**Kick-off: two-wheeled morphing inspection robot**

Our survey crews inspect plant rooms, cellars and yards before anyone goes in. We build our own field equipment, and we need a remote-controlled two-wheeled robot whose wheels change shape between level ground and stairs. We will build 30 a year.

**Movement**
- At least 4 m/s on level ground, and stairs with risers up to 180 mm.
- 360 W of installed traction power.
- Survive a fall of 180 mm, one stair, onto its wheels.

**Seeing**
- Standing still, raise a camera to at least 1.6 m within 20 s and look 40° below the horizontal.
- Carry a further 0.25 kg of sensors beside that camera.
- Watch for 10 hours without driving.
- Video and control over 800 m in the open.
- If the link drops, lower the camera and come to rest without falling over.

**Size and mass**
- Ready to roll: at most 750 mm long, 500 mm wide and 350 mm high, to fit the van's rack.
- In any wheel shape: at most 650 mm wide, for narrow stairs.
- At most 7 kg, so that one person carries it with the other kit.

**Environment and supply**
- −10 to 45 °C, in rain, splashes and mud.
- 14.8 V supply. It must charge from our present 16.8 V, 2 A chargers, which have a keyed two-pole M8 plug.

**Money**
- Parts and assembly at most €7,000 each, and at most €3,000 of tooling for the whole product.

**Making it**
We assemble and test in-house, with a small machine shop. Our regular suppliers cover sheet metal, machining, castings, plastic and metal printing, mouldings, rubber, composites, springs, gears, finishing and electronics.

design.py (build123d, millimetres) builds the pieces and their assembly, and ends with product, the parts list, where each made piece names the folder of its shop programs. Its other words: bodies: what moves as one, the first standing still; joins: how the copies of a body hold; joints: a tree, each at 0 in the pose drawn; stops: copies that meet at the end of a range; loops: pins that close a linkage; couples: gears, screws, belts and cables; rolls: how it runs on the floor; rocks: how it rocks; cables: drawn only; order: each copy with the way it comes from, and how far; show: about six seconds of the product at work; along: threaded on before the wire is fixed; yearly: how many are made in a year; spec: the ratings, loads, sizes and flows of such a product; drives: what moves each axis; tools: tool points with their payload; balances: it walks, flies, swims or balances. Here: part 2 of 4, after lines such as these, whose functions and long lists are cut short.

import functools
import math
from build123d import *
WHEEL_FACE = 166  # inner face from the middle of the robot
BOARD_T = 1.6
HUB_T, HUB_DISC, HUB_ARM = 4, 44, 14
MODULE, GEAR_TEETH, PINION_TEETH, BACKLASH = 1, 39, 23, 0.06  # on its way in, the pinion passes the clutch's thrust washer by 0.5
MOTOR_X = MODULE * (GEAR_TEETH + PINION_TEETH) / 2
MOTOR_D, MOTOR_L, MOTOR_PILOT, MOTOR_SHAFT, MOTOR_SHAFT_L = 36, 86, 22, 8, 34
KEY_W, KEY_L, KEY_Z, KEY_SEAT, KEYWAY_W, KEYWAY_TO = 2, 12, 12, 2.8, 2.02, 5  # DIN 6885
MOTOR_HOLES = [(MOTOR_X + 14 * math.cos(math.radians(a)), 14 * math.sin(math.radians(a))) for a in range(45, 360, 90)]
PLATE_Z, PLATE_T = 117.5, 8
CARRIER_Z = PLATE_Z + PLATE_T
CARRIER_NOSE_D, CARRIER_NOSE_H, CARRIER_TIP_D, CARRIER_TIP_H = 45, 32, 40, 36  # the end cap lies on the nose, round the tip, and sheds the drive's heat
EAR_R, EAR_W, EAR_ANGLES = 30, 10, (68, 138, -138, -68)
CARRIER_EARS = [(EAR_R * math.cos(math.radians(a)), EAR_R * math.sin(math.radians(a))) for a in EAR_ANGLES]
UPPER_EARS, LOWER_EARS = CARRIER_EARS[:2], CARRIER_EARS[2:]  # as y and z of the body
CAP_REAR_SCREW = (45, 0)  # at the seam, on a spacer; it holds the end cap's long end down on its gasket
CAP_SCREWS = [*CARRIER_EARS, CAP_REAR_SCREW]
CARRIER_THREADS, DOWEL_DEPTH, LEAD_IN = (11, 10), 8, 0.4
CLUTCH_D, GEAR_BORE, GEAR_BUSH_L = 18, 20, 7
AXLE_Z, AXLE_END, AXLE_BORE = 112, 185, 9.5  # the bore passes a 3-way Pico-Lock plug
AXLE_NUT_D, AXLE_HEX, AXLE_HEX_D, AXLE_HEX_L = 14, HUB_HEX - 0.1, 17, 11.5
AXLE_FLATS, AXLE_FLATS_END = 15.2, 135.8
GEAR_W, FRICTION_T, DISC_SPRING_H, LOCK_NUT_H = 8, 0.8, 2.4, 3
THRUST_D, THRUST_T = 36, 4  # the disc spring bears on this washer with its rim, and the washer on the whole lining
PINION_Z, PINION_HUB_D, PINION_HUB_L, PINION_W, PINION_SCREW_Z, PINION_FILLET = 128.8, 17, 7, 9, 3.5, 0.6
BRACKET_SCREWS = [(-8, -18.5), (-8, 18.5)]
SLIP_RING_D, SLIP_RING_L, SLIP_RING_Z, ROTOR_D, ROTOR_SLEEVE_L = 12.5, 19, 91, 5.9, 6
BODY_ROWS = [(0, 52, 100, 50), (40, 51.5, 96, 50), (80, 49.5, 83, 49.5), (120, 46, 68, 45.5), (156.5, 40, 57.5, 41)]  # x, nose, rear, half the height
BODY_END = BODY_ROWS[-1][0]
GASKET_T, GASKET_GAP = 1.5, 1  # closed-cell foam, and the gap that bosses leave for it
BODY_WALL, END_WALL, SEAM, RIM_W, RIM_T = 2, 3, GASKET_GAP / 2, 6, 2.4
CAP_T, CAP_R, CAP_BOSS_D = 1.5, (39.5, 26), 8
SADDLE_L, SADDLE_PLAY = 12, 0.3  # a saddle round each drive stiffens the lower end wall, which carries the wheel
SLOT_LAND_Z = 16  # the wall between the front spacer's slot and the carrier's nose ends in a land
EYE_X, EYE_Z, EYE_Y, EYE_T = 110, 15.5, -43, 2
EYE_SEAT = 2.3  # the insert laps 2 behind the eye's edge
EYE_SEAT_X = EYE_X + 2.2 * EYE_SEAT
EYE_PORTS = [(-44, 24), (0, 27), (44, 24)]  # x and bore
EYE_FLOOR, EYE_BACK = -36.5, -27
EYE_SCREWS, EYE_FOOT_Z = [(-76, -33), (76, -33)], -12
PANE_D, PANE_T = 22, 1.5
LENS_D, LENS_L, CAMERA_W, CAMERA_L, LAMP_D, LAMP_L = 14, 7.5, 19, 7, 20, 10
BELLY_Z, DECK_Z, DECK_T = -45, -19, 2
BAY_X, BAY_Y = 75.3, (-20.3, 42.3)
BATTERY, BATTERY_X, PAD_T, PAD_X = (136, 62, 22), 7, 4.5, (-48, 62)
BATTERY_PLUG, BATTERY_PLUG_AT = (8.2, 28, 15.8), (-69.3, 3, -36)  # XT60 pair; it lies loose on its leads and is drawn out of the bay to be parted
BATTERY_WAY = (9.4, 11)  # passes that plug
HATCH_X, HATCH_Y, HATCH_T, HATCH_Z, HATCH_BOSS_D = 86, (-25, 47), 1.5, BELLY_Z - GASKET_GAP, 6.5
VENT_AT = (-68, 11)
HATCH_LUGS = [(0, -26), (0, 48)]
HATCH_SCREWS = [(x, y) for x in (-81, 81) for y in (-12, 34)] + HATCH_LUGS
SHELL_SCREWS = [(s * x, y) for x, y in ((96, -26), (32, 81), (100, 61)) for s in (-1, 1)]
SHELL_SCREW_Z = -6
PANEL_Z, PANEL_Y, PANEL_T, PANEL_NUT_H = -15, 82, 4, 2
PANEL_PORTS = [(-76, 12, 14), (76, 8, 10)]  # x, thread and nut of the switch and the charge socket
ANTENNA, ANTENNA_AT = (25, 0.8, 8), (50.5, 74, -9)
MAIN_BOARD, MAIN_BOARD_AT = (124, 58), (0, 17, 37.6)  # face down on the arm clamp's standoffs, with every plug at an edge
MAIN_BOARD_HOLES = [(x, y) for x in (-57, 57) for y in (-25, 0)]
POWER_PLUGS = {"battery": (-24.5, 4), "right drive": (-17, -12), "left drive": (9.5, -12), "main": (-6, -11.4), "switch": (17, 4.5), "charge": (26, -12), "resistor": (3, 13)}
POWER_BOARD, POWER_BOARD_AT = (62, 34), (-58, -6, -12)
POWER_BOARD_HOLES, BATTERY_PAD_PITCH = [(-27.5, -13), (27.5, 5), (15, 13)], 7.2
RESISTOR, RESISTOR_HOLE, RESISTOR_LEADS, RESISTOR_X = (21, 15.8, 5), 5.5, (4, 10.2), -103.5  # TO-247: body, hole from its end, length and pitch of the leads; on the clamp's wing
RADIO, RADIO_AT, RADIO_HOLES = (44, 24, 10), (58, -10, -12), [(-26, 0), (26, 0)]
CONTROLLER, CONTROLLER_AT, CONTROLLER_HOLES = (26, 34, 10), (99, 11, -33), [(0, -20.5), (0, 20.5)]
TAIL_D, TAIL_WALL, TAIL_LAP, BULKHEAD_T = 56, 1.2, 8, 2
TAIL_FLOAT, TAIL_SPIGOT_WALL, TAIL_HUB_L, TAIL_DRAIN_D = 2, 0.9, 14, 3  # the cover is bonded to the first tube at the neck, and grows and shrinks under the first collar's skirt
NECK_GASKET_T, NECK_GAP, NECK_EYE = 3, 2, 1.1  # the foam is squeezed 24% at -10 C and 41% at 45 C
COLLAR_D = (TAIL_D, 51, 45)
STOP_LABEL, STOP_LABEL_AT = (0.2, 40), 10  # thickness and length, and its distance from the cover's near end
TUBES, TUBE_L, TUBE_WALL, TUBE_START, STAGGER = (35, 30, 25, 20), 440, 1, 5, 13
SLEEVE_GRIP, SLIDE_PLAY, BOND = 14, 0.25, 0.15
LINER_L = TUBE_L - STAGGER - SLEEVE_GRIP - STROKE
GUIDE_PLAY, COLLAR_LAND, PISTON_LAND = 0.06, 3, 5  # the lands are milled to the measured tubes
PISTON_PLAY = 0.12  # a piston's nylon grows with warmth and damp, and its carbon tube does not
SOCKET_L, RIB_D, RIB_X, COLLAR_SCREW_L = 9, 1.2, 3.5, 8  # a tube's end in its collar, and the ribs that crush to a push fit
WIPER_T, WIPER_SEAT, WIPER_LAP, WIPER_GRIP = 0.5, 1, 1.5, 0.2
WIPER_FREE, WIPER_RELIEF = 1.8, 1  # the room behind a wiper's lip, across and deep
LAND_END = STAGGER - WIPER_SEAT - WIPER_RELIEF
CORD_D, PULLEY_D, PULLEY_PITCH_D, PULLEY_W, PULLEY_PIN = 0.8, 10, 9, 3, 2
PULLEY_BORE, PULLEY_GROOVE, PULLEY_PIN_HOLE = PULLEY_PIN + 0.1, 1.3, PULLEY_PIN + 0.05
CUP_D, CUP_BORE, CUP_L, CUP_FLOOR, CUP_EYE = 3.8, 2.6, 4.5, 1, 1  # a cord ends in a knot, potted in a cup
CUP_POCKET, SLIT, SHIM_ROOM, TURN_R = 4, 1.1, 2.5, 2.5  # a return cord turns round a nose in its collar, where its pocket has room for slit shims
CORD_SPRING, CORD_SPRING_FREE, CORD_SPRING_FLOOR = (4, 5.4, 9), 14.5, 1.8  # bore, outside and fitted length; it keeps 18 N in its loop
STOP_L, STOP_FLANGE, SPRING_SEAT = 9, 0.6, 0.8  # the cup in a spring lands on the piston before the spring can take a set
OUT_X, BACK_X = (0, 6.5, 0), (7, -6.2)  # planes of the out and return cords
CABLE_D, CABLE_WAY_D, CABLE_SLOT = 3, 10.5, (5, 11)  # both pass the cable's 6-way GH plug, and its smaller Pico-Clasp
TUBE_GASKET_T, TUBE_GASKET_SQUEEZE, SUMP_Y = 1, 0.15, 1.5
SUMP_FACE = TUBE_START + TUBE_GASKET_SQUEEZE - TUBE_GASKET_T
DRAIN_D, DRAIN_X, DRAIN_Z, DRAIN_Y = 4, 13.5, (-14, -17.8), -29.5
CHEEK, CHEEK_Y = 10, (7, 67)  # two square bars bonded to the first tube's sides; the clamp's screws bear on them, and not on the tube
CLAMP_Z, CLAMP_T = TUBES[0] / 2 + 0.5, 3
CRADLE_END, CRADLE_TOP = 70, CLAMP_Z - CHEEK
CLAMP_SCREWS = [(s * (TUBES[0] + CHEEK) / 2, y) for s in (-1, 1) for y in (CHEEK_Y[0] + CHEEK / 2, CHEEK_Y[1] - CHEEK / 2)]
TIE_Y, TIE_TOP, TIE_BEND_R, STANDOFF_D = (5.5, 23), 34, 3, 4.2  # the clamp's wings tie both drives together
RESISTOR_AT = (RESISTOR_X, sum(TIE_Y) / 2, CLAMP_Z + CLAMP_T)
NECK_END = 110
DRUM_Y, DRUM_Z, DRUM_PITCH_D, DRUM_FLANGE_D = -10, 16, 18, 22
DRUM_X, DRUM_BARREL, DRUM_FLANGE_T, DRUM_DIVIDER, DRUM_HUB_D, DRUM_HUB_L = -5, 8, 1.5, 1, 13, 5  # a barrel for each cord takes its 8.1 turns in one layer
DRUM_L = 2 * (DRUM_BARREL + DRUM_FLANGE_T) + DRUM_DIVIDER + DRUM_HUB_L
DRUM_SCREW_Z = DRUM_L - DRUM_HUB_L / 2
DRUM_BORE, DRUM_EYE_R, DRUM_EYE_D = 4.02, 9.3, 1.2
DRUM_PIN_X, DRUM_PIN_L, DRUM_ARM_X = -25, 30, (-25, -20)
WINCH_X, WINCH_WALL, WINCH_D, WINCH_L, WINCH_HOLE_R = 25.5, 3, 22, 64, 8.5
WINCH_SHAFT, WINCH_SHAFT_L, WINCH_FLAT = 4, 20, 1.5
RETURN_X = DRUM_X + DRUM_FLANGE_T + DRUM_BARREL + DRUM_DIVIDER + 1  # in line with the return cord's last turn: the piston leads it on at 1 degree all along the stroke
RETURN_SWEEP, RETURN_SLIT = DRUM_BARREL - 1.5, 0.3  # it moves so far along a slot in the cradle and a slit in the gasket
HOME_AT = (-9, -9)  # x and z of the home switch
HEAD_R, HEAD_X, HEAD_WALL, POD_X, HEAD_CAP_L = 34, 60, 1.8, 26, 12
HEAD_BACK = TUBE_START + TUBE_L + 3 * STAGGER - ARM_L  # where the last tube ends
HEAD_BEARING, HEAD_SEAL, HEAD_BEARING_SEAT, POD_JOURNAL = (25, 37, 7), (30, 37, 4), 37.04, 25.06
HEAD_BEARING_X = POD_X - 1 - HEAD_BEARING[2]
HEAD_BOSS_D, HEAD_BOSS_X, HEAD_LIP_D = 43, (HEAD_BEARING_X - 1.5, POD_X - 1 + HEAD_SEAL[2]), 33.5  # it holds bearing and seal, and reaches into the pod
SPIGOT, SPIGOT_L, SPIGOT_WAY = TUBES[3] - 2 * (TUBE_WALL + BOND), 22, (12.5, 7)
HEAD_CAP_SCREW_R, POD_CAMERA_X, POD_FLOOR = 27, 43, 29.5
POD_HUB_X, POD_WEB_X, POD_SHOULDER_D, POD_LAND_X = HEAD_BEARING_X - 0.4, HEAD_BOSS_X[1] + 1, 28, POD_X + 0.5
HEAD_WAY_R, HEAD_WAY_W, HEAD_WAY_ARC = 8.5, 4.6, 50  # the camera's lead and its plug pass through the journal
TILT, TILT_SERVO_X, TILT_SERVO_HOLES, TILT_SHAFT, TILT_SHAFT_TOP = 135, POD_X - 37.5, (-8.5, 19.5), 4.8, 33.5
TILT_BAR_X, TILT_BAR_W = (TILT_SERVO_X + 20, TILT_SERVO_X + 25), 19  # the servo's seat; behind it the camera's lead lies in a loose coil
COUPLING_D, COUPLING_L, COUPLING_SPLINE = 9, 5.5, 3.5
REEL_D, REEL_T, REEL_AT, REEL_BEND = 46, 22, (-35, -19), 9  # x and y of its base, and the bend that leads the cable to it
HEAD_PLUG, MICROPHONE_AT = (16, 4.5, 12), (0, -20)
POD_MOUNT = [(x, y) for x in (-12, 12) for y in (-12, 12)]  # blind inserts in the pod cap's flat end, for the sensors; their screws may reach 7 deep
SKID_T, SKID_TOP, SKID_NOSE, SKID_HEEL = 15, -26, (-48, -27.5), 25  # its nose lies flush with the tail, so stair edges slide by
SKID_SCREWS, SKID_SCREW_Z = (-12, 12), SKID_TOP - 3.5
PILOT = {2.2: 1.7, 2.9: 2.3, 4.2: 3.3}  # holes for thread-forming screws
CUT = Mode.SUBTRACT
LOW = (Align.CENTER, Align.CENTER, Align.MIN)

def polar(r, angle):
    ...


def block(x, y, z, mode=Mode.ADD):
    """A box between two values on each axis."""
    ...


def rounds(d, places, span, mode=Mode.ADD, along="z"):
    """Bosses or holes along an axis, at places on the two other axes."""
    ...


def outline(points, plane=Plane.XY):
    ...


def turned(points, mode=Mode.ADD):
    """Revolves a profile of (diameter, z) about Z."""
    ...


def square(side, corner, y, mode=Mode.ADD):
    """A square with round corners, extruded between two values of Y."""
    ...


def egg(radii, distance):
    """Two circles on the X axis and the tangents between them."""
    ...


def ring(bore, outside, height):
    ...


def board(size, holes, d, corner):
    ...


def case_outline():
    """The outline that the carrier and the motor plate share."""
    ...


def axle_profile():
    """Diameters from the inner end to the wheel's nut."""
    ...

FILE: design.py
def make_axle():
    length, hub = AXLE_END - AXLE_Z, WHEEL_FACE - HUB_T - AXLE_Z
    with BuildPart() as axle:
        turned([(AXLE_BORE, 0), *axle_profile(), (AXLE_BORE, length)])
        with BuildSketch(Plane.XY.offset(hub)):
            Circle(AXLE_HEX_D)
            RegularPolygon(AXLE_HEX / 2, 6, major_radius=False, mode=CUT)
        extrude(amount=AXLE_HEX_L, mode=CUT)
        for s in (-1, 1):  # flats that turn the clutch's thrust washer
            block((s * AXLE_FLATS / 2, s * AXLE_FLATS), (-8, 8), (CARRIER_Z - AXLE_Z, AXLE_FLATS_END - AXLE_Z), CUT)
    return axle.part


def teeth(count):
    """Involute teeth of 20 degrees, one of them on the X axis."""
    pitch = MODULE * count / 2
    base, root, tip = pitch * math.cos(math.radians(20)), pitch - 1.25 * MODULE, pitch + MODULE
    involute = lambda r: math.degrees(math.tan(math.acos(base / r)) - math.acos(base / r))
    half = lambda r: math.degrees((math.pi * MODULE / 2 - BACKLASH) / 2 / pitch) + involute(pitch) - involute(r)
    low = max(base, root + 0.45 * MODULE)
    foot = half(low) + math.degrees(0.25 * MODULE / root)
    with BuildSketch() as sketch:
        with BuildLine():
            for k in range(count):
                a = 360 * k / count
                for s in (-1, 1):
                    Line(polar(root, a + s * foot), polar(low, a + s * half(low)))
                    ThreePointArc(*[polar(r, a + s * half(r)) for r in (low, pitch, tip)])
                Line(polar(tip, a - half(tip)), polar(tip, a + half(tip)))
                Line(polar(root, a + foot), polar(root, a + 360 / count - foot))
        make_face()
    return sketch.sketch


def make_gear():
    with BuildPart() as gear:
        extrude(teeth(GEAR_TEETH), GEAR_W)
        rounds(GEAR_BORE, [(0, 0)], (0, GEAR_W), CUT)
    return gear.part


def make_pinion():
    with BuildPart() as pinion:
        with BuildSketch(Plane.XY.offset(PINION_HUB_L)):
            add(teeth(PINION_TEETH))
        extrude(amount=PINION_W)
        rounds(PINION_HUB_D, [(0, 0)], (0, PINION_HUB_L))
        fillet(pinion.edges().filter_by(GeomType.CIRCLE).filter_by_position(Axis.Z, PINION_HUB_L, PINION_HUB_L).sort_by(SortBy.LENGTH)[-1], PINION_FILLET)
        rounds(MOTOR_SHAFT, [(0, 0)], (0, PINION_HUB_L + PINION_W), CUT)
        block((0, KEYWAY_TO), (-KEYWAY_W / 2, KEYWAY_W / 2), (0, PINION_HUB_L + PINION_W), CUT)
        rounds(4, [(0, PINION_SCREW_Z)], (0, PINION_HUB_D), CUT, "y")
    return pinion.part


def gearmotor(d, length, head, pilot, shaft, holes, screw):
    """A round gearmotor behind its face at z = 0."""
    with BuildPart() as motor:
        turned([(0, 2), (pilot - 0.04, 2), (pilot - 0.04, 0), (d, 0), (d, -head), (d - 1, -head), (d - 1, 9 - length), (d - 4, 9 - length), (d - 4, -length), (0, -length)])
        rounds(shaft + 0.1, [(0, 0)], (-10, 2), CUT)
        rounds(screw, holes, (-7, 0), CUT)
    return motor.part


def motor_shaft(d, length):
    turned([(0, -9.9), (d, -9.9), (d, length - 0.4), (d - 0.8, length), (0, length)])


def make_gearmotor():
    return gearmotor(MOTOR_D, MOTOR_L, 33, MOTOR_PILOT, MOTOR_SHAFT, [(x - MOTOR_X, y) for x, y in MOTOR_HOLES], 3)


def make_pinion_key():
    with BuildPart() as key:
        with BuildSketch(Plane.YZ.offset(KEY_SEAT)):
            with Locations((0, KEY_Z + KEY_L / 2)):
                SlotOverall(KEY_L, KEY_W, rotation=90)
        extrude(amount=KEY_W)
    return key.part


def make_gearmotor_shaft():
    with BuildPart() as shaft:
        motor_shaft(MOTOR_SHAFT, MOTOR_SHAFT_L)
        add(make_pinion_key(), mode=CUT)
    return shaft.part


def make_slip_ring_bracket():
    """Stands on the motor plate at z = 0 and bridges the axle's end."""
    bridge = SLIP_RING_Z + SLIP_RING_L - 2 - PLATE_Z
    with BuildPart() as bracket:
        block((-19, -4), (-14.5, 14.5), (bridge - 8, 0))
        block((-16.5, 0), (-12, 12), (bridge, 0), CUT)
        block((-16.5, 0), (-12, 12), (bridge - 8, bridge - 2.5), CUT)
        rounds(SLIP_RING_D + 5, [(0, 0)], (bridge - 8, bridge))
        for x, y in BRACKET_SCREWS:
            block((x - 4, x + 4), (math.copysign(13, y), y), (-3, 0))
        rounds(8, BRACKET_SCREWS, (-3, 0))
        rounds(3.4, BRACKET_SCREWS, (-3, 0), CUT)
        rounds(SLIP_RING_D + 2 * BOND, [(0, 0)], (bridge - 8, bridge), CUT)
        block((-20, -14), (-1.5, 1.5), (-6, 0), CUT)  # for the encoder's lead
    return bracket.part


def make_slip_ring():
    with BuildPart() as stator:
        Cylinder(SLIP_RING_D / 2, SLIP_RING_L, align=LOW)
        rounds(ROTOR_D + 0.1, [(0, 0)], (SLIP_RING_L - 8, SLIP_RING_L), CUT)
    return stator.part


def make_slip_ring_rotor():
    with BuildPart() as rotor:
        rounds(ROTOR_D, [(0, 0)], (SLIP_RING_L - 7.9, SLIP_RING_L + 8))
    return rotor.part


def make_encoder_head():
    with BuildPart() as head:
        block((-16.5, -11.1), (-7, 7), (-7.5, -0.5))
    return head.part


def make_thrust_washer():
    with BuildPart() as washer:
        with BuildSketch():
            Circle(THRUST_D / 2)
            with BuildSketch(mode=CUT):
                Circle(CLUTCH_D / 2 + 0.1)
                Rectangle(AXLE_FLATS + 0.2, THRUST_D, mode=Mode.INTERSECT)
        extrude(amount=THRUST_T)
    return washer.part


def make_disc_spring():
    """DIN 2093 A 35.5, pressed from 2.8 to its fitted height."""
    with BuildPart() as spring:
        turned([(18.3, 0), (20, 0), (35.5, DISC_SPRING_H - 2), (35.5, DISC_SPRING_H), (34, DISC_SPRING_H), (18.3, 2)])
    return spring.part


def lip_seal(bore, outside, width):
    """Open at z = 0."""
    with BuildPart() as seal:
        turned([(outside, 0), (outside, width), (bore + 1.5, width), (bore, 1.5), (bore + 1.5, 0.5), (bore + 3.5, 0.5), (bore + 3.5, width - 1.2), (outside - 2.5, width - 1.2), (outside - 2.5, 0)])
    return seal.part


def end_sheet(thickness, nose, hole):
    with BuildPart() as sheet:
        extrude(egg(CAP_R, MOTOR_X), thickness)
        rounds(nose, [(0, 0)], (0, thickness), CUT)
        rounds(hole, CAP_SCREWS, (0, thickness), CUT)
    return sheet.part


def make_end_cap():
    return end_sheet(CAP_T, CARRIER_TIP_D + 0.4, 4.5)


def make_end_gasket():
    """Its bore is stretched over the carrier's nose."""
    return end_sheet(GASKET_T, CARRIER_NOSE_D - 1, CAP_BOSS_D)


# ---------------------------------------------------------------- Body
ROWS = [(-x, *rest) for x, *rest in BODY_ROWS[:0:-1]] + BODY_ROWS


@functools.cache
def skin(side, inset):
    """The upper (1) or lower (-1) half of the body, lofted through its rows; inset by a wall it is the room inside."""
    fullness, sections = 2 / 2.2, []
    for x, nose, rear, height in ROWS:
        points = []
        for k in range(13):
            c, s = math.cos(k * math.pi / 12), math.sin(k * math.pi / 12)
            y = (rear - inset * 1.05 if c > 0 else inset - nose) * abs(c) ** fullness
            points.append(Vector(x, y, side * (height - inset) * abs(s) ** fullness if 0 < k < 12 else 0))
        curve = Edge.make_spline(points, [Vector(0, 0, side), Vector(0, 0, -side)], scale=False)
        sections.append(Wire([curve, Edge.make_line(points[-1], points[0])]))
    return Solid.make_loft(sections)


def rim_line(which, inset):
    """Points of the nose (1) or rear (2) line at the seam."""
    return [(row[0], row[2] - inset if which == 2 else inset - row[1]) for row in ROWS]


def plan(inset):
    with BuildSketch() as sketch:
        with BuildLine():
            nose, rear = Spline(*rim_line(1, inset)), Spline(*rim_line(2, inset))
            Line(nose @ 0, rear @ 0)
            Line(nose @ 1, rear @ 1)
        make_face()
    return sketch.sketch


def eye_shape(more, y, mode=Mode.ADD):
    """The pointed oval of the eye, grown by more, between two values of Y."""
    x, z = EYE_X + 2.2 * more, EYE_Z + more
    with BuildSketch(Plane.XZ.offset(-y[0])) as sketch:
        with BuildLine():
            for s in (-1, 1):
                ThreePointArc((-x, s * (0.8 + more / 2)), (0, s * z), (x, s * (0.8 + more / 2)))
                Line((s * x, -0.8 - more / 2), (s * x, 0.8 + more / 2))
        make_face()
    extrude(sketch.sketch, y[1] - y[0], dir=(0, 1, 0), mode=mode)


def shell_room():
    """Where a shell may be hollow on either side: clear of its ends, rim, neck, eye and screw posts."""
    inner = BODY_END - END_WALL
    extrude(plan(RIM_W), SEAM + RIM_T, both=True)
    block((-170, 170), (-70, 120), (-SEAM / 2, SEAM / 2), CUT)
    for s in (-1, 1):
        block((-inner, inner), (-70, 120), (s * (SEAM + RIM_T), s * 60))
        block((s * inner, s * 170), (-70, 120), (-10, 10), CUT)
    eye_shape(3, (-70, EYE_Y), CUT)
    block((-24, 24), (86, 120), (-22, 22), CUT)
    rounds(9, SHELL_SCREWS, (-60, 60), CUT)


def neck():
    """Where the body runs out into the tail. It ends flat, so the upper shell lifts off with the tail in place."""
    with BuildPart() as part:
        for y, width, height in ((66, 104, 66), (94, 66, 58), (NECK_END, TAIL_D, TAIL_D)):
            with BuildSketch(Plane.XZ.offset(-y)):
                Ellipse(width / 2, height / 2)
        loft()
    return part.part


def shell_openings(side):
    """The seam, the eye, the arm's way and the seats of both drives."""
    block((-170, 170), (-70, 130), (side * SEAM, -side * 40))
    rounds(9, SHELL_SCREWS, (0, side * SEAM), CUT)
    eye_shape(0, (-70, EYE_Y))
    eye_shape(EYE_SEAT, (EYE_Y, EYE_Y + EYE_T + 0.3))
    block((-EYE_SEAT_X, EYE_SEAT_X), (EYE_Y, EYE_Y + RIM_W), (-RIM_T - 2 * SEAM, RIM_T + 2 * SEAM))  # the rim stops short of the insert's tips
    square(TUBES[0] + 0.6, 2.5, (CRADLE_END, NECK_END + 1))
    for s in (-1, 1):
        ends = (s * (BODY_END - END_WALL - 1), s * (BODY_END + 2))
        rounds(CARRIER_NOSE_D + 0.4, [(0, 0)], ends, along="x")
        rounds(CAP_BOSS_D + 0.8, [CAP_REAR_SCREW], ends, along="x")
        if side < 0:
            rounds(4.5, CARRIER_EARS, ends, along="x")
        else:  # open slots round the spacers, so that it lifts off with the wheels in place
            rounds(CAP_BOSS_D + 0.8, UPPER_EARS, ends, along="x")
            for y, z in UPPER_EARS:
                block(ends, (y - CAP_BOSS_D / 2 - 0.4, y + CAP_BOSS_D / 2 + 0.4), (0, z))
            block(ends, (UPPER_EARS[1][0], 0), (0, SLOT_LAND_Z))


def make_upper_shell():
    with BuildPart() as room:
        shell_room()
        add(skin(1, BODY_WALL), mode=Mode.INTERSECT)
    with BuildPart() as openings:
        shell_openings(1)
        block((OUT_X[0] - 1.5, OUT_X[0] + 1.5), (CRADLE_END, NECK_END + 1), (10, out_run(0) + 1))
        rounds(4, SHELL_SCREWS, (-1, 8))
    with BuildPart() as shell:
        add(skin(1, 0))
        add(neck())
        add(openings.part, mode=CUT)
        add(room.part, mode=CUT)
    return shell.part


def controller_screws():
    x, y, _ = CONTROLLER_AT
    return [(s * x + u, y + v) for s in (-1, 1) for u, v in CONTROLLER_HOLES]


def deck_screws():
    return [(at[0] + x, at[1] + y) for at, holes in ((POWER_BOARD_AT, POWER_BOARD_HOLES), (RADIO_AT, RADIO_HOLES)) for x, y in holes]


def hatch_outline(plane):
    with BuildSketch(plane) as sketch:
        with Locations((0, sum(HATCH_Y) / 2)):
            RectangleRounded(2 * HATCH_X, HATCH_Y[1] - HATCH_Y[0], 8)
        with Locations(*HATCH_LUGS):
            Circle(5.5)
    return sketch.sketch


def cradle():
    """Stands on the deck: the seats of the arm's cheeks, the wall that shuts its tube, the drain's duct, the winch's wall and the drum's far bearing."""
    half, top, wall, duct, (x, z) = TUBES[0] / 2, CRADLE_TOP, (WINCH_X - WINCH_WALL, WINCH_X), DRAIN_D / 2 + 1.2, back_anchor(1)
    with BuildPart() as part:
        block((-half - 2.5, half + 2.5), (SUMP_Y, CRADLE_END), (DECK_Z - 1, top))
        block((-half - 2.5, half + 2.5), (SUMP_Y, SUMP_FACE), (top, half + 1))
        rounds(9, CLAMP_SCREWS, (DECK_Z - 1, top))
        block((DRUM_ARM_X[0], WINCH_X), (SUMP_Y, 9), (DECK_Z - 1, top))
        block((DRUM_ARM_X[0], WINCH_X), (SUMP_Y, CHEEK_Y[0] - 0.5), (top, DRUM_Z + 1))
        block(DRUM_ARM_X, (DRUM_Y, SUMP_Y), (DRUM_Z - 5, DRUM_Z + 1))
        rounds(10, [(DRUM_Y, DRUM_Z)], DRUM_ARM_X, along="x")
        rounds(WINCH_SHAFT + 0.25, [(DRUM_Y, DRUM_Z)], DRUM_ARM_X, CUT, "x")
        block((-half - 0.25, half + 0.25), (SUMP_FACE, CRADLE_END), (-half - 0.25, half), CUT)
        rounds(CABLE_WAY_D, [(0, 0)], (SUMP_Y, SUMP_FACE), CUT, "y")
        block((x - 1, x + RETURN_SWEEP + 1), (SUMP_Y, SUMP_FACE), (z - 1, z + 1), CUT)
        block((HOME_AT[0] - 5, HOME_AT[0] + 5), (SUMP_Y - 7, SUMP_Y), (DECK_Z - 1, HOME_AT[1] - 3))
        block((-3, 3), (-9, -4), (DECK_Z - 1, -CABLE_D / 2 - 0.1))  # the arm's cable is tied down on this post
        block((-3, 3), (-8, -5), (-6, -4.3), CUT)
        for y, z in zip((-10, DRAIN_Y), DRAIN_Z):
            block((DRAIN_X - duct, DRAIN_X + duct), (y, SUMP_Y), (DECK_Z - DECK_T, z + duct))
        block(wall, (DRUM_Y - 3, SUMP_Y), (DECK_Z - 1, DRUM_Z))
        rounds(WINCH_D + 2, [(DRUM_Y, DRUM_Z)], wall, along="x")
        rounds(12.3, [(DRUM_Y, DRUM_Z)], wall, CUT, "x")
        rounds(2.4, [(DRUM_Y, DRUM_Z + s * WINCH_HOLE_R) for s in (-1, 1)], wall, CUT, "x")
        rounds(4, CLAMP_SCREWS, (top - 9, top), CUT)
    return part.part


def drain():
    """From the first tube's end, past the electronics, out under the chin: the arm drains and breathes through it."""
    mouth, run = DRAIN_Z
    with BuildPart() as duct:
        with BuildLine() as path:
            FilletPolyline(*[(DRAIN_X, y, z) for y, z in ((SUMP_FACE + 0.5, mouth), (0, mouth), (-10, run), (DRAIN_Y, run), (DRAIN_Y, BELLY_Z - 5))], radius=DRAIN_D)
        with BuildSketch(Plane(path.line @ 0, z_dir=path.line % 0)):
            Circle(DRAIN_D / 2)
        sweep()
    return duct.part


def saddles():
    """They join the end walls to the skin round the drives' lower screws, and are open above, where the chassis drops in."""
    inner, half, (y, z) = BODY_END - END_WALL, EAR_W / 2 + SADDLE_PLAY, LOWER_EARS[0]
    with BuildPart() as part:
        block((inner - SADDLE_L, BODY_END), (-70, 120), (-60, 0))
        with BuildSketch(Plane.YZ):
            add(case_outline())
            offset(amount=SADDLE_PLAY)
        extrude(amount=BODY_END, mode=CUT)
        block((0, BODY_END), (y - half, y + half), (z, 0), CUT)
        mirror(about=Plane.YZ)
    return part.part

def make_lower_shell():
    half, deck_z, stop = TUBES[0] / 2, POWER_BOARD_AT[2], BATTERY_X - BATTERY[0] / 2 - 0.3
    ports, (ax, ay, az) = [(x, PANEL_Z) for x, *_ in PANEL_PORTS], ANTENNA_AT
    with BuildPart() as room:
        shell_room()
        add(skin(-1, BODY_WALL), mode=Mode.INTERSECT)
        block((-170, 170), (-70, 120), (-60, BELLY_Z + BODY_WALL), CUT)
        block((-BAY_X - 2, BAY_X + 2), (BAY_Y[0] - 2, BAY_Y[1] + 2), (-60, DECK_Z), CUT)
        rounds(9, HATCH_SCREWS, (-60, BELLY_Z + 9), CUT)
        rounds(7, controller_screws(), (-60, CONTROLLER_AT[2]), CUT)
        rounds(7, deck_screws(), (-60, deck_z), CUT)
        rounds(7, EYE_SCREWS, (-60, EYE_FOOT_Z), CUT)
        rounds(DRAIN_D + 3, [(DRAIN_X, DRAIN_Y)], (-60, DRAIN_Z[1] + DRAIN_D / 2 + 1), CUT)
        block((DRAIN_X - DRAIN_D / 2 - 1, DRAIN_X + DRAIN_D / 2 + 1), (DRAIN_Y, BAY_Y[0] - 1), (-60, DECK_Z - 1), CUT)
        for s in (-1, 1):
            block((s * (half + 0.3), s * (half + 2.5)), (BAY_Y[1], 120), (-60, -SEAM - RIM_T), CUT)
            block((s * (ax - 13), s * (ax + 13)), (ay, ay + 1.5), (-60, az + 5), CUT)
        rounds(20, ports, (PANEL_Y - PANEL_T - 3, 120), CUT, "y")
        add(saddles(), mode=CUT)
    with BuildPart() as pads:
        extrude(hatch_outline(Plane.XY.offset(BELLY_Z - 1)), 14)
        add(neck())
        rounds(21, ports, (PANEL_Y - 16, PANEL_Y), along="y")
        for s in (-1, 1):  # the end caps seat on these, and leave their gaskets' gap
            rounds(CAP_BOSS_D, LOWER_EARS, (s * (BODY_END - 1), s * (BODY_END + GASKET_GAP)), along="x")
    with BuildPart() as openings:
        block((-BAY_X, BAY_X), BAY_Y, (-60, DECK_Z - DECK_T))
        for y in BAY_Y:  # the battery's stops, beside the room for its plug
            block((stop - 2, stop), (y, y + math.copysign(9, -y)), (BELLY_Z + 3, DECK_Z), CUT)
        block([BATTERY_PLUG_AT[0] + s * BATTERY_WAY[0] / 2 for s in (-1, 1)], (BAY_Y[0] - 2.5, BAY_Y[0] + BATTERY_WAY[1]), (BELLY_Z + 9, DECK_Z + 1))
        block((-170, 170), (-70, 120), (-60, BELLY_Z))
        rounds(HATCH_BOSS_D, HATCH_SCREWS, (HATCH_Z, BELLY_Z), CUT)
        shell_openings(-1)
        rounds(4, HATCH_SCREWS, (-60, HATCH_Z + 7.5))
        rounds(3.8, SHELL_SCREWS, (-60, 1))
        rounds(6.6, SHELL_SCREWS, (-60, SHELL_SCREW_Z))
        rounds(PILOT[2.9], controller_screws(), (CONTROLLER_AT[2] - 7, CONTROLLER_AT[2] + 1))
        rounds(PILOT[2.9], deck_screws(), (deck_z - 7, deck_z + 1))
        rounds(PILOT[2.9], EYE_SCREWS, (EYE_FOOT_Z - 9, EYE_FOOT_Z + 1))
        rounds(17, ports, (PANEL_Y, 120), along="y")
        for x, d, flats in PANEL_PORTS:
            rounds(d + 0.3, [(x, PANEL_Z)], (PANEL_Y - PANEL_T, PANEL_Y), along="y")
            with BuildSketch(Plane.XZ.offset(PANEL_T - PANEL_Y)):
                with Locations((x, PANEL_Z)):
                    RegularPolygon(flats / 2 + 0.25, 6, major_radius=False)
            extrude(amount=16)
    with BuildPart() as shell:
        add(skin(-1, 0))
        add(pads.part)
        add(openings.part, mode=CUT)
        add(room.part, mode=CUT)
        add(cradle())
        add(drain(), mode=CUT)
    return shell.part


def gasket(which, start):
    """A strip on the rim from start to the end gasket."""
    with BuildPart() as strip:
        with BuildSketch():
            add(plan(0.7))
            add(plan(RIM_W - 1), mode=CUT)
            with Locations(((start + BODY_END) / 2, 60 if which == 2 else -60)):
                Rectangle(BODY_END - start, 100, mode=Mode.INTERSECT)
        extrude(amount=GASKET_T / 2, both=True)
    return strip.part


def make_front_gasket():
    return gasket(1, EYE_X + 5.5)


def make_rear_gasket():
    """Its leg runs along the first tube to the neck gasket."""
    half = TUBES[0] / 2
    with BuildPart() as strip:
        add(gasket(2, half))
        block((half, half + 4.5), (BODY_ROWS[0][2] - 4, NECK_END - NECK_GASKET_T + NECK_GAP), (-GASKET_T / 2, GASKET_T / 2))
    return strip.part


def make_eye_insert():
    with BuildPart() as insert:
        eye_shape(2, (EYE_Y, EYE_Y + EYE_T))
        for x, bore in EYE_PORTS:
            rounds(bore + 3, [(x, 0)], (EYE_Y, EYE_BACK), along="y")
            rounds(bore, [(x, 0)], (EYE_Y, EYE_FLOOR), CUT, "y")
            rounds(PANE_D + 2 * BOND, [(x, 0)], (EYE_FLOOR, EYE_FLOOR + PANE_T), CUT, "y")
            rounds((LAMP_D if x else LENS_D) + 2 * BOND, [(x, 0)], (EYE_FLOOR, EYE_BACK), CUT, "y")
        for x, y in EYE_SCREWS:  # feet
            block((x - 4, x + 4), (EYE_Y + EYE_T, y + 4), (EYE_FOOT_Z, EYE_FOOT_Z + 2.5))
            block((x - 4, x + 4), (EYE_Y + EYE_T, EYE_Y + EYE_T + 2.5), (EYE_FOOT_Z, 0))
        rounds(3.3, EYE_SCREWS, (EYE_FOOT_Z, EYE_FOOT_Z + 2.5), CUT)
    return insert.part


def make_window():
    with BuildPart() as window:
        Cylinder(PANE_D / 2, PANE_T, align=LOW)
    return window.part


def make_camera():
    """Looks along +Z from its shoulder; M12 x 0.5 lens."""
    with BuildPart() as camera:
        block((-CAMERA_W / 2, CAMERA_W / 2), (-CAMERA_W / 2, CAMERA_W / 2), (-CAMERA_L, 0))
        fillet(camera.edges().filter_by(Axis.Z), 2)
        turned([(0, 0), (LENS_D, 0), (LENS_D, LENS_L), (10, LENS_L), (8, LENS_L - 1), (0, LENS_L - 0.3)])
    return camera.part


def make_lamp():
    with BuildPart() as lamp:
        turned([(0, -2.5), (LAMP_D + 2, -2.5), (LAMP_D + 2, 0), (LAMP_D, 0), (LAMP_D, LAMP_L - 2.5), (LAMP_D - 2, LAMP_L - 2.5), (6, 3), (0, 4)])
    return lamp.part


def make_hatch():
    with BuildPart() as hatch:
        extrude(hatch_outline(Plane.XY), HATCH_T)
        rounds(3.4, HATCH_SCREWS, (0, HATCH_T), CUT)
        rounds(6, [VENT_AT], (0, HATCH_T), CUT)
    return hatch.part


def make_hatch_gasket():
    with BuildPart() as seal:
        extrude(hatch_outline(Plane.XY), GASKET_T)
        block((-BAY_X, BAY_X), BAY_Y, (0, GASKET_T), CUT)
        rounds(HATCH_BOSS_D, HATCH_SCREWS, (0, GASKET_T), CUT)
    return seal.part


def make_battery():
    with BuildPart() as battery:
        Box(*BATTERY, align=LOW)
        fillet(battery.edges().filter_by(Axis.X), 2.5)
    return battery.part


def make_battery_pad():
    with BuildPart() as pad:
        with BuildSketch():
            RectangleRounded(16, 44, 4)
        extrude(amount=PAD_T)
    return pad.part


def module(size, holes):
    """A cased module on a base with two ears."""
    with BuildPart() as case:
        Box(*size, align=LOW)
        fillet(case.edges().filter_by(Axis.Z), 2)
        x, y = holes[1]
        with BuildSketch():
            SlotCenterToCenter(2 * math.hypot(x, y), 7, rotation=math.degrees(math.atan2(y, x)))
        extrude(amount=BOARD_T)
        rounds(3.2, holes, (0, BOARD_T), CUT)
    return case.part


def make_main_board():
    return board(MAIN_BOARD, MAIN_BOARD_HOLES, 3.2, 3)


def make_power_board():
    x, y = POWER_PLUGS["battery"]
    with BuildPart() as part:
        add(board(POWER_BOARD, POWER_BOARD_HOLES, 3.2, 2))
        rounds(2.9, [(x + s * BATTERY_PAD_PITCH / 2, y) for s in (-1, 1)], (0, BOARD_T), CUT)  # for the wires from the battery's plug
    return part.part


def make_brake_resistor():
    """TO-247 case, about its screw hole."""
    (length, width, height), (reach, pitch) = RESISTOR, RESISTOR_LEADS
    end = length - RESISTOR_HOLE
    with BuildPart() as resistor:
        block((-RESISTOR_HOLE, end), (-width / 2, width / 2), (0, height))
        rounds(1.2, [(s * pitch / 2, height / 2) for s in (-1, 1)], (end, end + reach), along="x")
        rounds(3.6, [(0, 0)], (0, height), CUT)
    return resistor.part


def make_main_switch():
    with BuildPart() as switch:
        turned([(0, -18), (12, -18), (12, 0), (15, 0), (15, 1.5), (13, 2.5), (9, 2.5), (9, 4), (0, 4.5)])
    return switch.part


def make_charge_socket():
    """Keyed: it takes the plug of the robot's charger, and no barrel plug."""
    with BuildPart() as socket:
        turned([(0, -13), (6.5, -13), (6.5, -8), (8, -8), (8, 0), (10, 0), (10, 2), (6, 2), (6, -5), (0, -5)])
        block((-0.6, 0.6), (2.2, 3.2), (-5, 2))
        rounds(1, [(-1.3, 0), (1.3, 0)], (-5, 0))
    return socket.part


# ---------------------------------------------------------------- Arm
def out_run(k):
    """Height of the cord that runs outside tube k to the pulley in its collar."""
    return TUBES[k] / 2 - 1.6 + PULLEY_PITCH_D


def back_run(k):
    """Height of the return cord that runs under tube k to the pulley in its piston."""
    return -TUBES[k] / 2 - 0.6


def collar_pulley(k):
    return (OUT_X[k], STAGGER / 2, out_run(k) - PULLEY_PITCH_D / 2)


def piston_pulley(k):
    return (BACK_X[k - 1], (0.5 - STAGGER) / 2, back_run(k) + PULLEY_PITCH_D / 2)


def back_anchor(k):
    """X and Z at which its return cord enters piston k."""
    return (RETURN_X, DRUM_Z - DRUM_PITCH_D / 2) if k == 1 else (BACK_X[k - 2], back_run(k - 1) + PULLEY_PITCH_D)


def out_anchor(k):
    """X and Z of the cup in which its out cord ends in piston k."""
    return (OUT_X[k - 1], TUBES[k - 1] / 2 - TUBE_WALL - SLIDE_PLAY - CUP_POCKET / 2 - 0.8)


def collar_cups(k):
    """Where the cups of the next stage's out and return cords bear in collar k."""
    return (OUT_X[k + 1], CUP_L, out_run(k + 1)), (BACK_X[k], SOCKET_L - 1, back_run(k + 1) - 2 * TURN_R)


def tube_length(k):
    return TUBE_L + SOCKET_L * (k < 3)


def make_tube(k):
    with BuildPart() as tube:
        square(TUBES[k], 2.5, (0, tube_length(k)))
        square(TUBES[k] - 2 * TUBE_WALL, 1.5, (0, tube_length(k)), CUT)
        if k < 3:  # holes for the collar's screws, and a notch for its pulley
            rounds(3.1, [(TUBE_L + SOCKET_L / 2, 0)], (-TUBES[k], TUBES[k]), CUT, "x")
            block((OUT_X[k] - PULLEY_W + 1, OUT_X[k] + PULLEY_W - 1), (TUBE_L, tube_length(k)), (0, TUBES[k]), CUT)
    return tube.part


def collar_screw_x(k):
    """Where the head bears, so that the tip stands in the tube's wall."""
    return TUBES[k] / 2 - TUBE_WALL + 0.05 + COLLAR_SCREW_L


def pin_side(k):
    """The side from which collar k takes its pulley's pin."""
    return 1 if k else -1


def collar(k):
    """Is pushed over the far end of tube k, from y = 0, and guides the next tube. With its two screws out, that tube and its cords come out."""
    half, (x, y, z), top, axis, face = TUBES[k] / 2, collar_pulley(k), out_run(k), [(0, 0)], STAGGER - WIPER_SEAT
    crest, screw = half - TUBE_WALL - RIB_D / 2, [(SOCKET_L / 2, 0)]
    with BuildPart() as part:
        rounds(COLLAR_D[k], axis, (0, STAGGER), along="y")
        chamfer(part.edges().group_by(Axis.Y)[-1], 1.5)
        if k == 0:
            with BuildSketch(Plane.XZ):  # a skirt over the tail cover's end
                Circle(TAIL_D / 2)
                Circle(TAIL_D / 2 - TAIL_WALL, mode=CUT)
            extrude(amount=TAIL_LAP)
        square(TUBES[k] + 2 * BOND, 2.5, (0, SOCKET_L), CUT)
        for s in (-1, 1):
            rounds(PILOT[2.9], screw, (s * half, s * TAIL_D), CUT, "x")
            rounds(6, screw, (s * collar_screw_x(k), s * TAIL_D), CUT, "x")
        square(TUBES[k] - 2 * (TUBE_WALL + BOND), 1.5, (-LINER_L, SOCKET_L))
        rounds(RIB_D, [p for a in (-crest, crest) for b in (-RIB_X, RIB_X) for p in ((a, b), (b, a))], (2 - LINER_L, SOCKET_L), along="y")
        square(TUBES[k + 1] + 2 * SLIDE_PLAY, 2.5, (-LINER_L, LAND_END - COLLAR_LAND), CUT)
        square(TUBES[k + 1] + 2 * GUIDE_PLAY, 2.5, (0, face), CUT)
        square(TUBES[k + 1] + 2 * WIPER_FREE, 2.5 + WIPER_FREE, (LAND_END, face), CUT)
        square(TUBES[k] + 2 * WIPER_LAP + 0.4, 4, (face, STAGGER), CUT)
        block((x - PULLEY_W / 2 - 0.25, x + PULLEY_W / 2 + 0.25), (1, face), (0, top + 1), CUT)
        block((x - 0.9, x + 0.9), (-LINER_L, 1), (0, half - TUBE_WALL), CUT)
        rounds(PULLEY_PIN_HOLE, [(y, z)], (x - 5 * pin_side(k), 30 * pin_side(k)), CUT, "x")
        rounds(1.6, [(x, top)], (-1, y), CUT, "y")
        if k < 2:  # slits and pockets for the cups of the next stage's cords
            (u, end, v), (x, y, z) = collar_cups(k)
            rounds(CUP_POCKET, [(u, v)], (0, end), CUT, "y")
            block((u - SLIT / 2, u + SLIT / 2), (0, STAGGER), (v - SLIT / 2, TAIL_D), CUT)
            slit = (x - SLIT / 2, x + SLIT / 2)
            block((x - CUP_POCKET / 2, x + CUP_POCKET / 2), (y - CUP_L - SHIM_ROOM, y), (z + CUP_POCKET / 2, -TAIL_D), CUT)
            block(slit, (-LINER_L, SOCKET_L), (-half + TUBE_WALL, 0), CUT)
            block(slit, (y, SOCKET_L), (z + CORD_D / 2, -TAIL_D), CUT)
            with BuildPart(mode=CUT):
                block(slit, (SOCKET_L, STAGGER), (0, -TAIL_D))
                rounds(2 * TURN_R - CORD_D, [(SOCKET_L, z + TURN_R)], slit, CUT, "x")
    return part.part


def wiper(k):
    """A thin rubber sheet bonded by its rim in the face of collar k. Its lip stands free and bends over on the tube that slides there; the three drag about 6 N together."""
    side = TUBES[k + 1] - 2 * WIPER_GRIP
    with BuildPart() as lip:
        with BuildSketch():
            RectangleRounded(TUBES[k] + 2 * WIPER_LAP, TUBES[k] + 2 * WIPER_LAP, 4)
            RectangleRounded(side, side, 2.5 - WIPER_GRIP, mode=CUT)
        extrude(amount=WIPER_T)
    return lip.part


def bulkhead(thickness, play, eye):
    """A disc round the first tube, with an eye for the drum's cord."""
    with BuildPart() as part:
        with BuildSketch():
            Circle(TAIL_D / 2)
            RectangleRounded(TUBES[0] + 2 * play, TUBES[0] + 2 * play, 2.5, mode=CUT)
        extrude(amount=thickness)
        rounds(eye, [(OUT_X[0], -out_run(0))], (0, thickness), CUT)
    return part.part


def make_tail_cover():
    """Its hub stands round the tube and the cord's eye, so that water inside leaves by the drains."""
    length, bore, eye = TUBE_START + TUBE_L - NECK_END - NECK_GAP - TAIL_FLOAT, TAIL_D - 2 * TAIL_WALL, [(OUT_X[0], -out_run(0))]
    shoulder, spigot, seat = length - TAIL_LAP, bore - 2 * SLIDE_PLAY, TUBES[0] + 2 * BOND
    throat = spigot - 2 * TAIL_SPIGOT_WALL
    with BuildPart() as cover:
        turned([(bore, 0), (TAIL_D, 0), (TAIL_D, shoulder), (spigot, shoulder), (spigot, length - LEAD_IN), (spigot - 0.4, length), (throat, length), (throat, shoulder - 1.5), (bore, shoulder - 3)])
        add(bulkhead(BULKHEAD_T, BOND, 2))
        with BuildSketch():
            RectangleRounded(seat + 3, seat + 3, 4)
            with Locations(*eye):
                Circle(2.5)
                Circle(1, mode=CUT)
            RectangleRounded(seat, seat, 2.5, mode=CUT)
        extrude(amount=TAIL_HUB_L)
        rounds(TAIL_DRAIN_D, [(12, BULKHEAD_T + TAIL_DRAIN_D / 2 + 0.2), (12, shoulder - 3.2 - TAIL_DRAIN_D / 2)], (seat / 2 + 2, TAIL_D), CUT, "y")
    return cover.part


def make_neck_gasket():
    return bulkhead(NECK_GASKET_T, -0.3, NECK_EYE)


def make_stop_label():
    """Lies a third of the way round the tail cover, on the main switch's side."""
    thickness, length = STOP_LABEL
    with BuildPart() as label:
        add(ring(TAIL_D, TAIL_D + 2 * thickness, length))
        block((-TAIL_D / 4, TAIL_D), (-TAIL_D, TAIL_D), (-1, length + 1), CUT)
    return label.part


def make_tube_gasket():
    """Shuts the first tube's end. It hugs the cable, whose plugs it stretches over, lets the return cord follow its barrel between two lips, and is open to the drain."""
    x, z = back_anchor(1)
    with BuildPart() as seal:
        with BuildSketch():
            RectangleRounded(TUBES[0], TUBES[0], 1)
            with Locations((x + RETURN_SWEEP / 2, -z)):
                SlotCenterToCenter(RETURN_SWEEP, RETURN_SLIT, mode=CUT)
        extrude(amount=TUBE_GASKET_T)
        for d, place in ((CABLE_D, (0, 0)), (CORD_D, (x, -z)), (DRAIN_D, (DRAIN_X, -DRAIN_Z[0]))):
            rounds(d, [place], (0, TUBE_GASKET_T), CUT)
    return seal.part


def piston(k):
    """Sits on the near end of tube k, at y = 0, and slides in the tube before it. The cords are laid in through slits, and that tube keeps them in."""
    bore, base, (x, z), (u, v) = TUBES[k - 1] - 2 * TUBE_WALL, 0.5 - STAGGER, out_anchor(k), back_anchor(k)
    outer, side, room, ramp = bore - 2 * SLIDE_PLAY, math.copysign(bore, u), CORD_SPRING[1] / 2 + 0.2, out_run(k - 1) - PULLEY_PITCH_D - CORD_D / 2
    with BuildPart() as part:
        square(bore - 2 * PISTON_PLAY, 1.5, (base, base + PISTON_LAND))
        chamfer(part.edges().group_by(Axis.Y)[0], LEAD_IN)
        square(outer, 1.5, (base + PISTON_LAND, SLEEVE_GRIP))
        square(TUBES[k] + 2 * BOND, 2.5, (0, SLEEVE_GRIP), CUT)
        with BuildSketch(Plane.XZ):
            SlotOverall(*CABLE_SLOT[::-1], rotation=90)
        extrude(amount=-base, mode=CUT)
        rounds(CUP_POCKET, [(x, z)], (base, base + CUP_L), CUT, "y")
        slit = [(base, z - SLIT / 2), (base + CUP_L + 1, z - SLIT / 2), (-1, ramp), (0, ramp), (0, z), (SLEEVE_GRIP, z), (SLEEVE_GRIP, bore), (base, bore)]  # its floor lifts the cord over the tube's edge
        extrude(outline(slit, Plane.YZ.offset(x)), SLIT / 2, both=True, mode=CUT)
        rounds(2 * room, [(u, v)], (base + CORD_SPRING_FLOOR, 0), CUT, "y")
        block((u, side), (base + CORD_SPRING_FLOOR + SPRING_SEAT, 0), (v - room, v + room), CUT)
        block((u - math.copysign(SLIT / 2, u), side), (base, 0), (v - SLIT / 2, v + SLIT / 2), CUT)
        if k < 3:
            x, y, z = piston_pulley(k)
            block((x - PULLEY_W / 2 - 0.25, x + PULLEY_W / 2 + 0.25), (base, 0), (-outer, z + PULLEY_D / 2 + 0.6), CUT)
            block((x - 0.9, x + 0.9), (0, SLEEVE_GRIP), (-outer, -TUBES[k] / 2), CUT)
            rounds(PULLEY_PIN_HOLE, [(y, z)], (x - math.copysign(5, x), math.copysign(20, x)), CUT, "x")
        if k == 1:
            rounds(4 + 2 * BOND, [HOME_AT], (base, base + 2), CUT, "y")
    return part.part


def make_cord_spring():
    return ring(*CORD_SPRING)


def cup(length, flange):
    """The cord comes in through its floor, at z = 0."""
    rim = [(CUP_D, length - flange), (CORD_SPRING[1], length - flange), (CORD_SPRING[1], length)] if flange else [(CUP_D, length)]
    with BuildPart() as part:
        turned([(CUP_EYE, 0), (CUP_D, 0), *rim, (CUP_BORE, length), (CUP_BORE, CUP_FLOOR), (CUP_EYE, CUP_FLOOR)])
    return part.part


def make_cord_cup():
    return cup(CUP_L, 0)


def make_cord_stop():
    """Hangs by its flange in a cord's spring."""
    return cup(STOP_L, STOP_FLANGE)


def make_first_collar():
    return collar(0)


def make_second_collar():
    return collar(1)


def make_third_collar():
    return collar(2)


def make_first_wiper():
    return wiper(0)


def make_second_wiper():
    return wiper(1)


def make_third_wiper():
    return wiper(2)


def make_first_piston():
    return piston(1)


def make_second_piston():
    return piston(2)


def make_third_piston():
    return piston(3)


def make_pulley():
    root, half, flank = PULLEY_PITCH_D - CORD_D, PULLEY_W / 2, PULLEY_GROOVE / 2
    with BuildPart() as pulley:
        turned([(PULLEY_BORE, -half), (PULLEY_D, -half), (PULLEY_D, -flank), (root, -flank), (root, flank), (PULLEY_D, flank), (PULLEY_D, half), (PULLEY_BORE, half)])
    return pulley.part


def make_drum():
    inner = DRUM_L - DRUM_HUB_L
    with BuildPart() as drum:
        turned([(DRUM_BORE, 0), (DRUM_FLANGE_D, 0), (DRUM_FLANGE_D, inner), (DRUM_HUB_D, inner), (DRUM_HUB_D, DRUM_L), (DRUM_BORE, DRUM_L)])
        with Locations((0, 0, DRUM_FLANGE_T), (0, 0, DRUM_FLANGE_T + DRUM_BARREL + DRUM_DIVIDER)):
            add(ring(DRUM_PITCH_D - CORD_D, DRUM_FLANGE_D + 2, DRUM_BARREL), mode=CUT)
        rounds(3, [(0, DRUM_SCREW_Z)], (0, DRUM_HUB_D), CUT, "x")
        for z in (0, inner - DRUM_FLANGE_T):
            rounds(DRUM_EYE_D, [(0, DRUM_EYE_R)], (z, z + DRUM_FLANGE_T), CUT)
    return drum.part


def make_winch_motor():
    return gearmotor(WINCH_D, WINCH_L, 26, 12, WINCH_SHAFT, [(s * WINCH_HOLE_R, 0) for s in (-1, 1)], 2)


def make_winch_shaft():
    with BuildPart() as shaft:
        motor_shaft(WINCH_SHAFT, WINCH_SHAFT_L)
        block((WINCH_FLAT, WINCH_SHAFT), (-WINCH_SHAFT, WINCH_SHAFT), (5, WINCH_SHAFT_L), CUT)
    return shaft.part


def make_arm_cheek():
    length = CHEEK_Y[1] - CHEEK_Y[0]
    with BuildPart() as cheek:
        Box(CHEEK, length, CHEEK)
        rounds(3.4, [(0, s * (length - CHEEK) / 2) for s in (-1, 1)], (-CHEEK / 2, CHEEK / 2), CUT)
    return cheek.part


def standoffs():
    return [(MAIN_BOARD_AT[0] + x, MAIN_BOARD_AT[1] - y) for x, y in MAIN_BOARD_HOLES]


def clamp_outline(reach):
    """The plate over the tube, two arms for the main board, and two wings out to reach."""
    (x, front), (_, rear), (post, arm) = CLAMP_SCREWS[2], CLAMP_SCREWS[3], standoffs()[2]
    with BuildSketch() as sketch:
        with Locations((0, (front + rear) / 2)):
            RectangleRounded(2 * x + 10, rear - front + 10, 5)
        with Locations((0, sum(TIE_Y) / 2)):
            Rectangle(2 * reach, TIE_Y[1] - TIE_Y[0])
        with Locations((0, arm)):
            SlotCenterToCenter(2 * post, 11)
        fillet([v for v in sketch.vertices() if abs(abs(v.X) - x - 5) < 0.01 and TIE_Y[1] - 1 < v.Y < arm + 6], 3)
        with Locations((0, arm - 2)):
            RectangleRounded(24, 32, 5, mode=CUT)
        with Locations(*CLAMP_SCREWS):
            Circle(3.4 / 2, mode=CUT)
        with Locations(*standoffs()):
            Circle(STANDOFF_D / 2, mode=CUT)
    return sketch.sketch


def make_arm_clamp():
    """Its wings end in tabs that are screwed to the motor plates."""
    outside, floor = TIE_BEND_R + CLAMP_T, CLAMP_Z
    heel, (y, z) = PLATE_Z - outside, UPPER_EARS[0]
    with BuildPart() as clamp:
        extrude(clamp_outline(heel), CLAMP_T)
        with BuildSketch(Plane.XZ.offset(-TIE_Y[0])) as tabs:
            with BuildLine():
                RadiusArc((heel, 0), (PLATE_Z, outside), -outside)
                Polyline((PLATE_Z, outside), (PLATE_Z, TIE_TOP - floor), (PLATE_Z - CLAMP_T, TIE_TOP - floor), (PLATE_Z - CLAMP_T, outside))
                RadiusArc((PLATE_Z - CLAMP_T, outside), (heel, CLAMP_T), TIE_BEND_R)
                Line((heel, CLAMP_T), (heel, 0))
            make_face()
            mirror(about=Plane.YZ)
        extrude(tabs.sketch, TIE_Y[1] - TIE_Y[0], dir=(0, 1, 0))
        rounds(4.5, [(y, z - floor)], (-PLATE_Z, PLATE_Z), CUT, "x")
        rounds(3, [RESISTOR_AT[:2]], (0, CLAMP_T), CUT)
    return clamp.part


# ---------------------------------------------------------------- Head
def cap_posts(x):
    """Two posts on the wall that take a cap's screws, between two values of X."""
    rounds(7, [(0, s * HEAD_CAP_SCREW_R) for s in (-1, 1)], x, along="x")
    for s in (-1, 1):
        block(x, (-1.5, 1.5), (s * HEAD_CAP_SCREW_R, s * (HEAD_R - 1)))
    rounds(PILOT[2.9], [(0, s * HEAD_CAP_SCREW_R) for s in (-1, 1)], x, CUT, "x")


def make_head_housing():
    axis, face, notch, bed, front = [(0, 0)], POD_X - 1, COLLAR_D[2] + 1.5, SKID_T / 2 + 0.2, HEAD_BACK + 2.5
    posts, skid, (x, y) = [(0, -z) for z in TILT_SERVO_HOLES], [(0, y) for y in SKID_SCREWS], REEL_AT
    with BuildPart() as housing:
        rounds(2 * HEAD_R, axis, (-HEAD_X, face), along="x")
        with BuildPart(mode=CUT):
            rounds(2 * (HEAD_R - HEAD_WALL), axis, (-HEAD_X, face - 2.5), along="x")
            block((-notch / 2 - 2, face), (-40, front), (-40, 40), CUT)
            block(TILT_BAR_X, (-TILT_BAR_W / 2, TILT_BAR_W / 2), (-40, 40), CUT)
            block((-bed - 2, bed + 2), (-40, 40), (-40, SKID_TOP + 2), CUT)
            rounds(7, skid, (-40, SKID_TOP + 9), CUT)
            for z in (-10, 10):  # rails for the reel
                block((x - 18, x + 18), (-40, y), (z - 1.5, z + 1.5), CUT)
        block((-bed, bed), (-40, 40), (-40, SKID_TOP), CUT)
        rounds(notch, axis, (-40, HEAD_BACK), CUT, "y")
        square(SPIGOT, 1.5, (HEAD_BACK - SPIGOT_L, HEAD_BACK))
        chamfer(housing.edges().group_by(Axis.Y)[0], 0.6)
        with BuildSketch(Plane.XZ.offset(SPIGOT_L - HEAD_BACK)):
            RectangleRounded(*SPIGOT_WAY[::-1], 1.5)
        extrude(amount=-SPIGOT_L - 3, mode=CUT)
        with BuildSketch(Plane.XY):  # the cable turns round this toward the reel
            with Locations((-REEL_BEND, front)):
                Circle(REEL_BEND - CABLE_D / 2 - 0.1)
            with Locations((-REEL_BEND, front - 2)):
                Rectangle(REEL_BEND, REEL_BEND + 2, align=(Align.MIN, Align.MIN), mode=Mode.INTERSECT)
        extrude(amount=4, both=True)
        rounds(HEAD_BOSS_D, axis, HEAD_BOSS_X, along="x")
        rounds(HEAD_LIP_D, axis, HEAD_BOSS_X, CUT, "x")
        rounds(HEAD_BEARING_SEAT, axis, (HEAD_BEARING_X, HEAD_BOSS_X[1]), CUT, "x")
        chamfer(housing.edges().group_by(Axis.X)[-1].sort_by(SortBy.RADIUS)[0], LEAD_IN)
        block(TILT_BAR_X, (-6.3, 6.3), (-16.8, 5.8), CUT)
        rounds(PILOT[2.2], posts, TILT_BAR_X, CUT, "x")
        rounds(PILOT[2.9], skid, (SKID_TOP, SKID_TOP + 7.5), CUT)
        cap_posts((-HEAD_X, 12 - HEAD_X))
    return housing.part


def make_camera_pod():
    """Its journal has the sizes of a 6805 bearing, and its land those of a 30 x 37 x 4 seal."""
    axis, port, hub, shoulder, back, recess = [(0, 0)], [(POD_CAMERA_X, 0)], POD_HUB_X, POD_X - 1, POD_WEB_X + 2.5, HEAD_BOSS_D + 1.4
    journal = [(0, hub), (POD_JOURNAL - 2 * LEAD_IN, hub), (POD_JOURNAL, hub + LEAD_IN), (POD_JOURNAL, shoulder), (POD_SHOULDER_D, shoulder), (POD_SHOULDER_D, shoulder + 0.3),
               (HEAD_SEAL[0], POD_LAND_X), (HEAD_SEAL[0], POD_WEB_X), (0, POD_WEB_X)]
    with BuildPart() as pod:
        rounds(2 * HEAD_R, axis, (POD_X, HEAD_X), along="x")
        rounds(2 * (HEAD_R - HEAD_WALL), axis, (POD_X + 2.5, HEAD_X), CUT, "x")
        rounds(recess + 5, axis, (POD_X, back), along="x")
        rounds(recess, axis, (POD_X, POD_WEB_X), CUT, "x")
        revolve(outline([(x, d / 2) for d, x in journal]), Axis.X)
        rounds(COUPLING_D + 2 * BOND, axis, (hub, back), CUT, "x")
        with BuildSketch(Plane.YZ.offset(hub)):
            with BuildLine():
                slot = CenterArc((0, 0), HEAD_WAY_R, 90 - HEAD_WAY_ARC / 2, HEAD_WAY_ARC)
            SlotArc(slot, HEAD_WAY_W)
        extrude(amount=back - hub, mode=CUT)
        rounds(PANE_D + 4, port, (POD_FLOOR - 3, HEAD_R), along="y")
        rounds(LENS_D + 4, port, (POD_FLOOR - LENS_L - 0.5, POD_FLOOR), along="y")
        rounds(PANE_D + 2 * BOND, port, (POD_FLOOR, HEAD_R), CUT, "y")
        rounds(LENS_D + 2 * BOND, port, (10, POD_FLOOR), CUT, "y")
        cap_posts((HEAD_X - 12, HEAD_X))
    return pod.part

def head_cap(speaker):
    screws, top = [(s * HEAD_CAP_SCREW_R, 0) for s in (-1, 1)], HEAD_CAP_L
    with BuildPart() as cap:
        Cylinder(HEAD_R, top, align=LOW)
        fillet(cap.edges().group_by(Axis.Z)[-1], top - 2)
        with BuildPart(mode=CUT) as room:
            Cylinder(HEAD_R - HEAD_WALL - 1.4, top - HEAD_WALL, align=LOW)
            fillet(room.edges().group_by(Axis.Z)[-1], top - 4)
            rounds(9, screws, (0, top), CUT)
            if speaker:
                rounds(31, [(0, 0)], (top - 6, top), CUT)
                rounds(9, [MICROPHONE_AT], (top - 6, top), CUT)
            else:
                rounds(8, POD_MOUNT, (top - 9, top), CUT)
        with BuildSketch():
            Circle(HEAD_R - HEAD_WALL - 0.2)
            Circle(HEAD_R - HEAD_WALL - 1.4, mode=CUT)
            Rectangle(2 * HEAD_R, 9, mode=CUT)
        extrude(amount=-2.5)
        rounds(3.3, screws, (0, top), CUT)
        rounds(6.2, screws, (2.5, top), CUT)
        if speaker:
            rounds(28 + 2 * BOND, [(0, 0)], (0, top - HEAD_WALL), CUT)
            rounds(6 + 2 * BOND, [MICROPHONE_AT], (0, top - HEAD_WALL), CUT)
            rounds(2.5, [(0, 0), MICROPHONE_AT, *[polar(5, a) for a in range(0, 360, 60)], *[polar(10, a) for a in range(0, 360, 30)]], (0, top), CUT)
        else:
            rounds(4, POD_MOUNT, (top - 7.5, top), CUT)
    return cap.part


def make_speaker_cap():
    return head_cap(True)


def make_pod_cap():
    return head_cap(False)
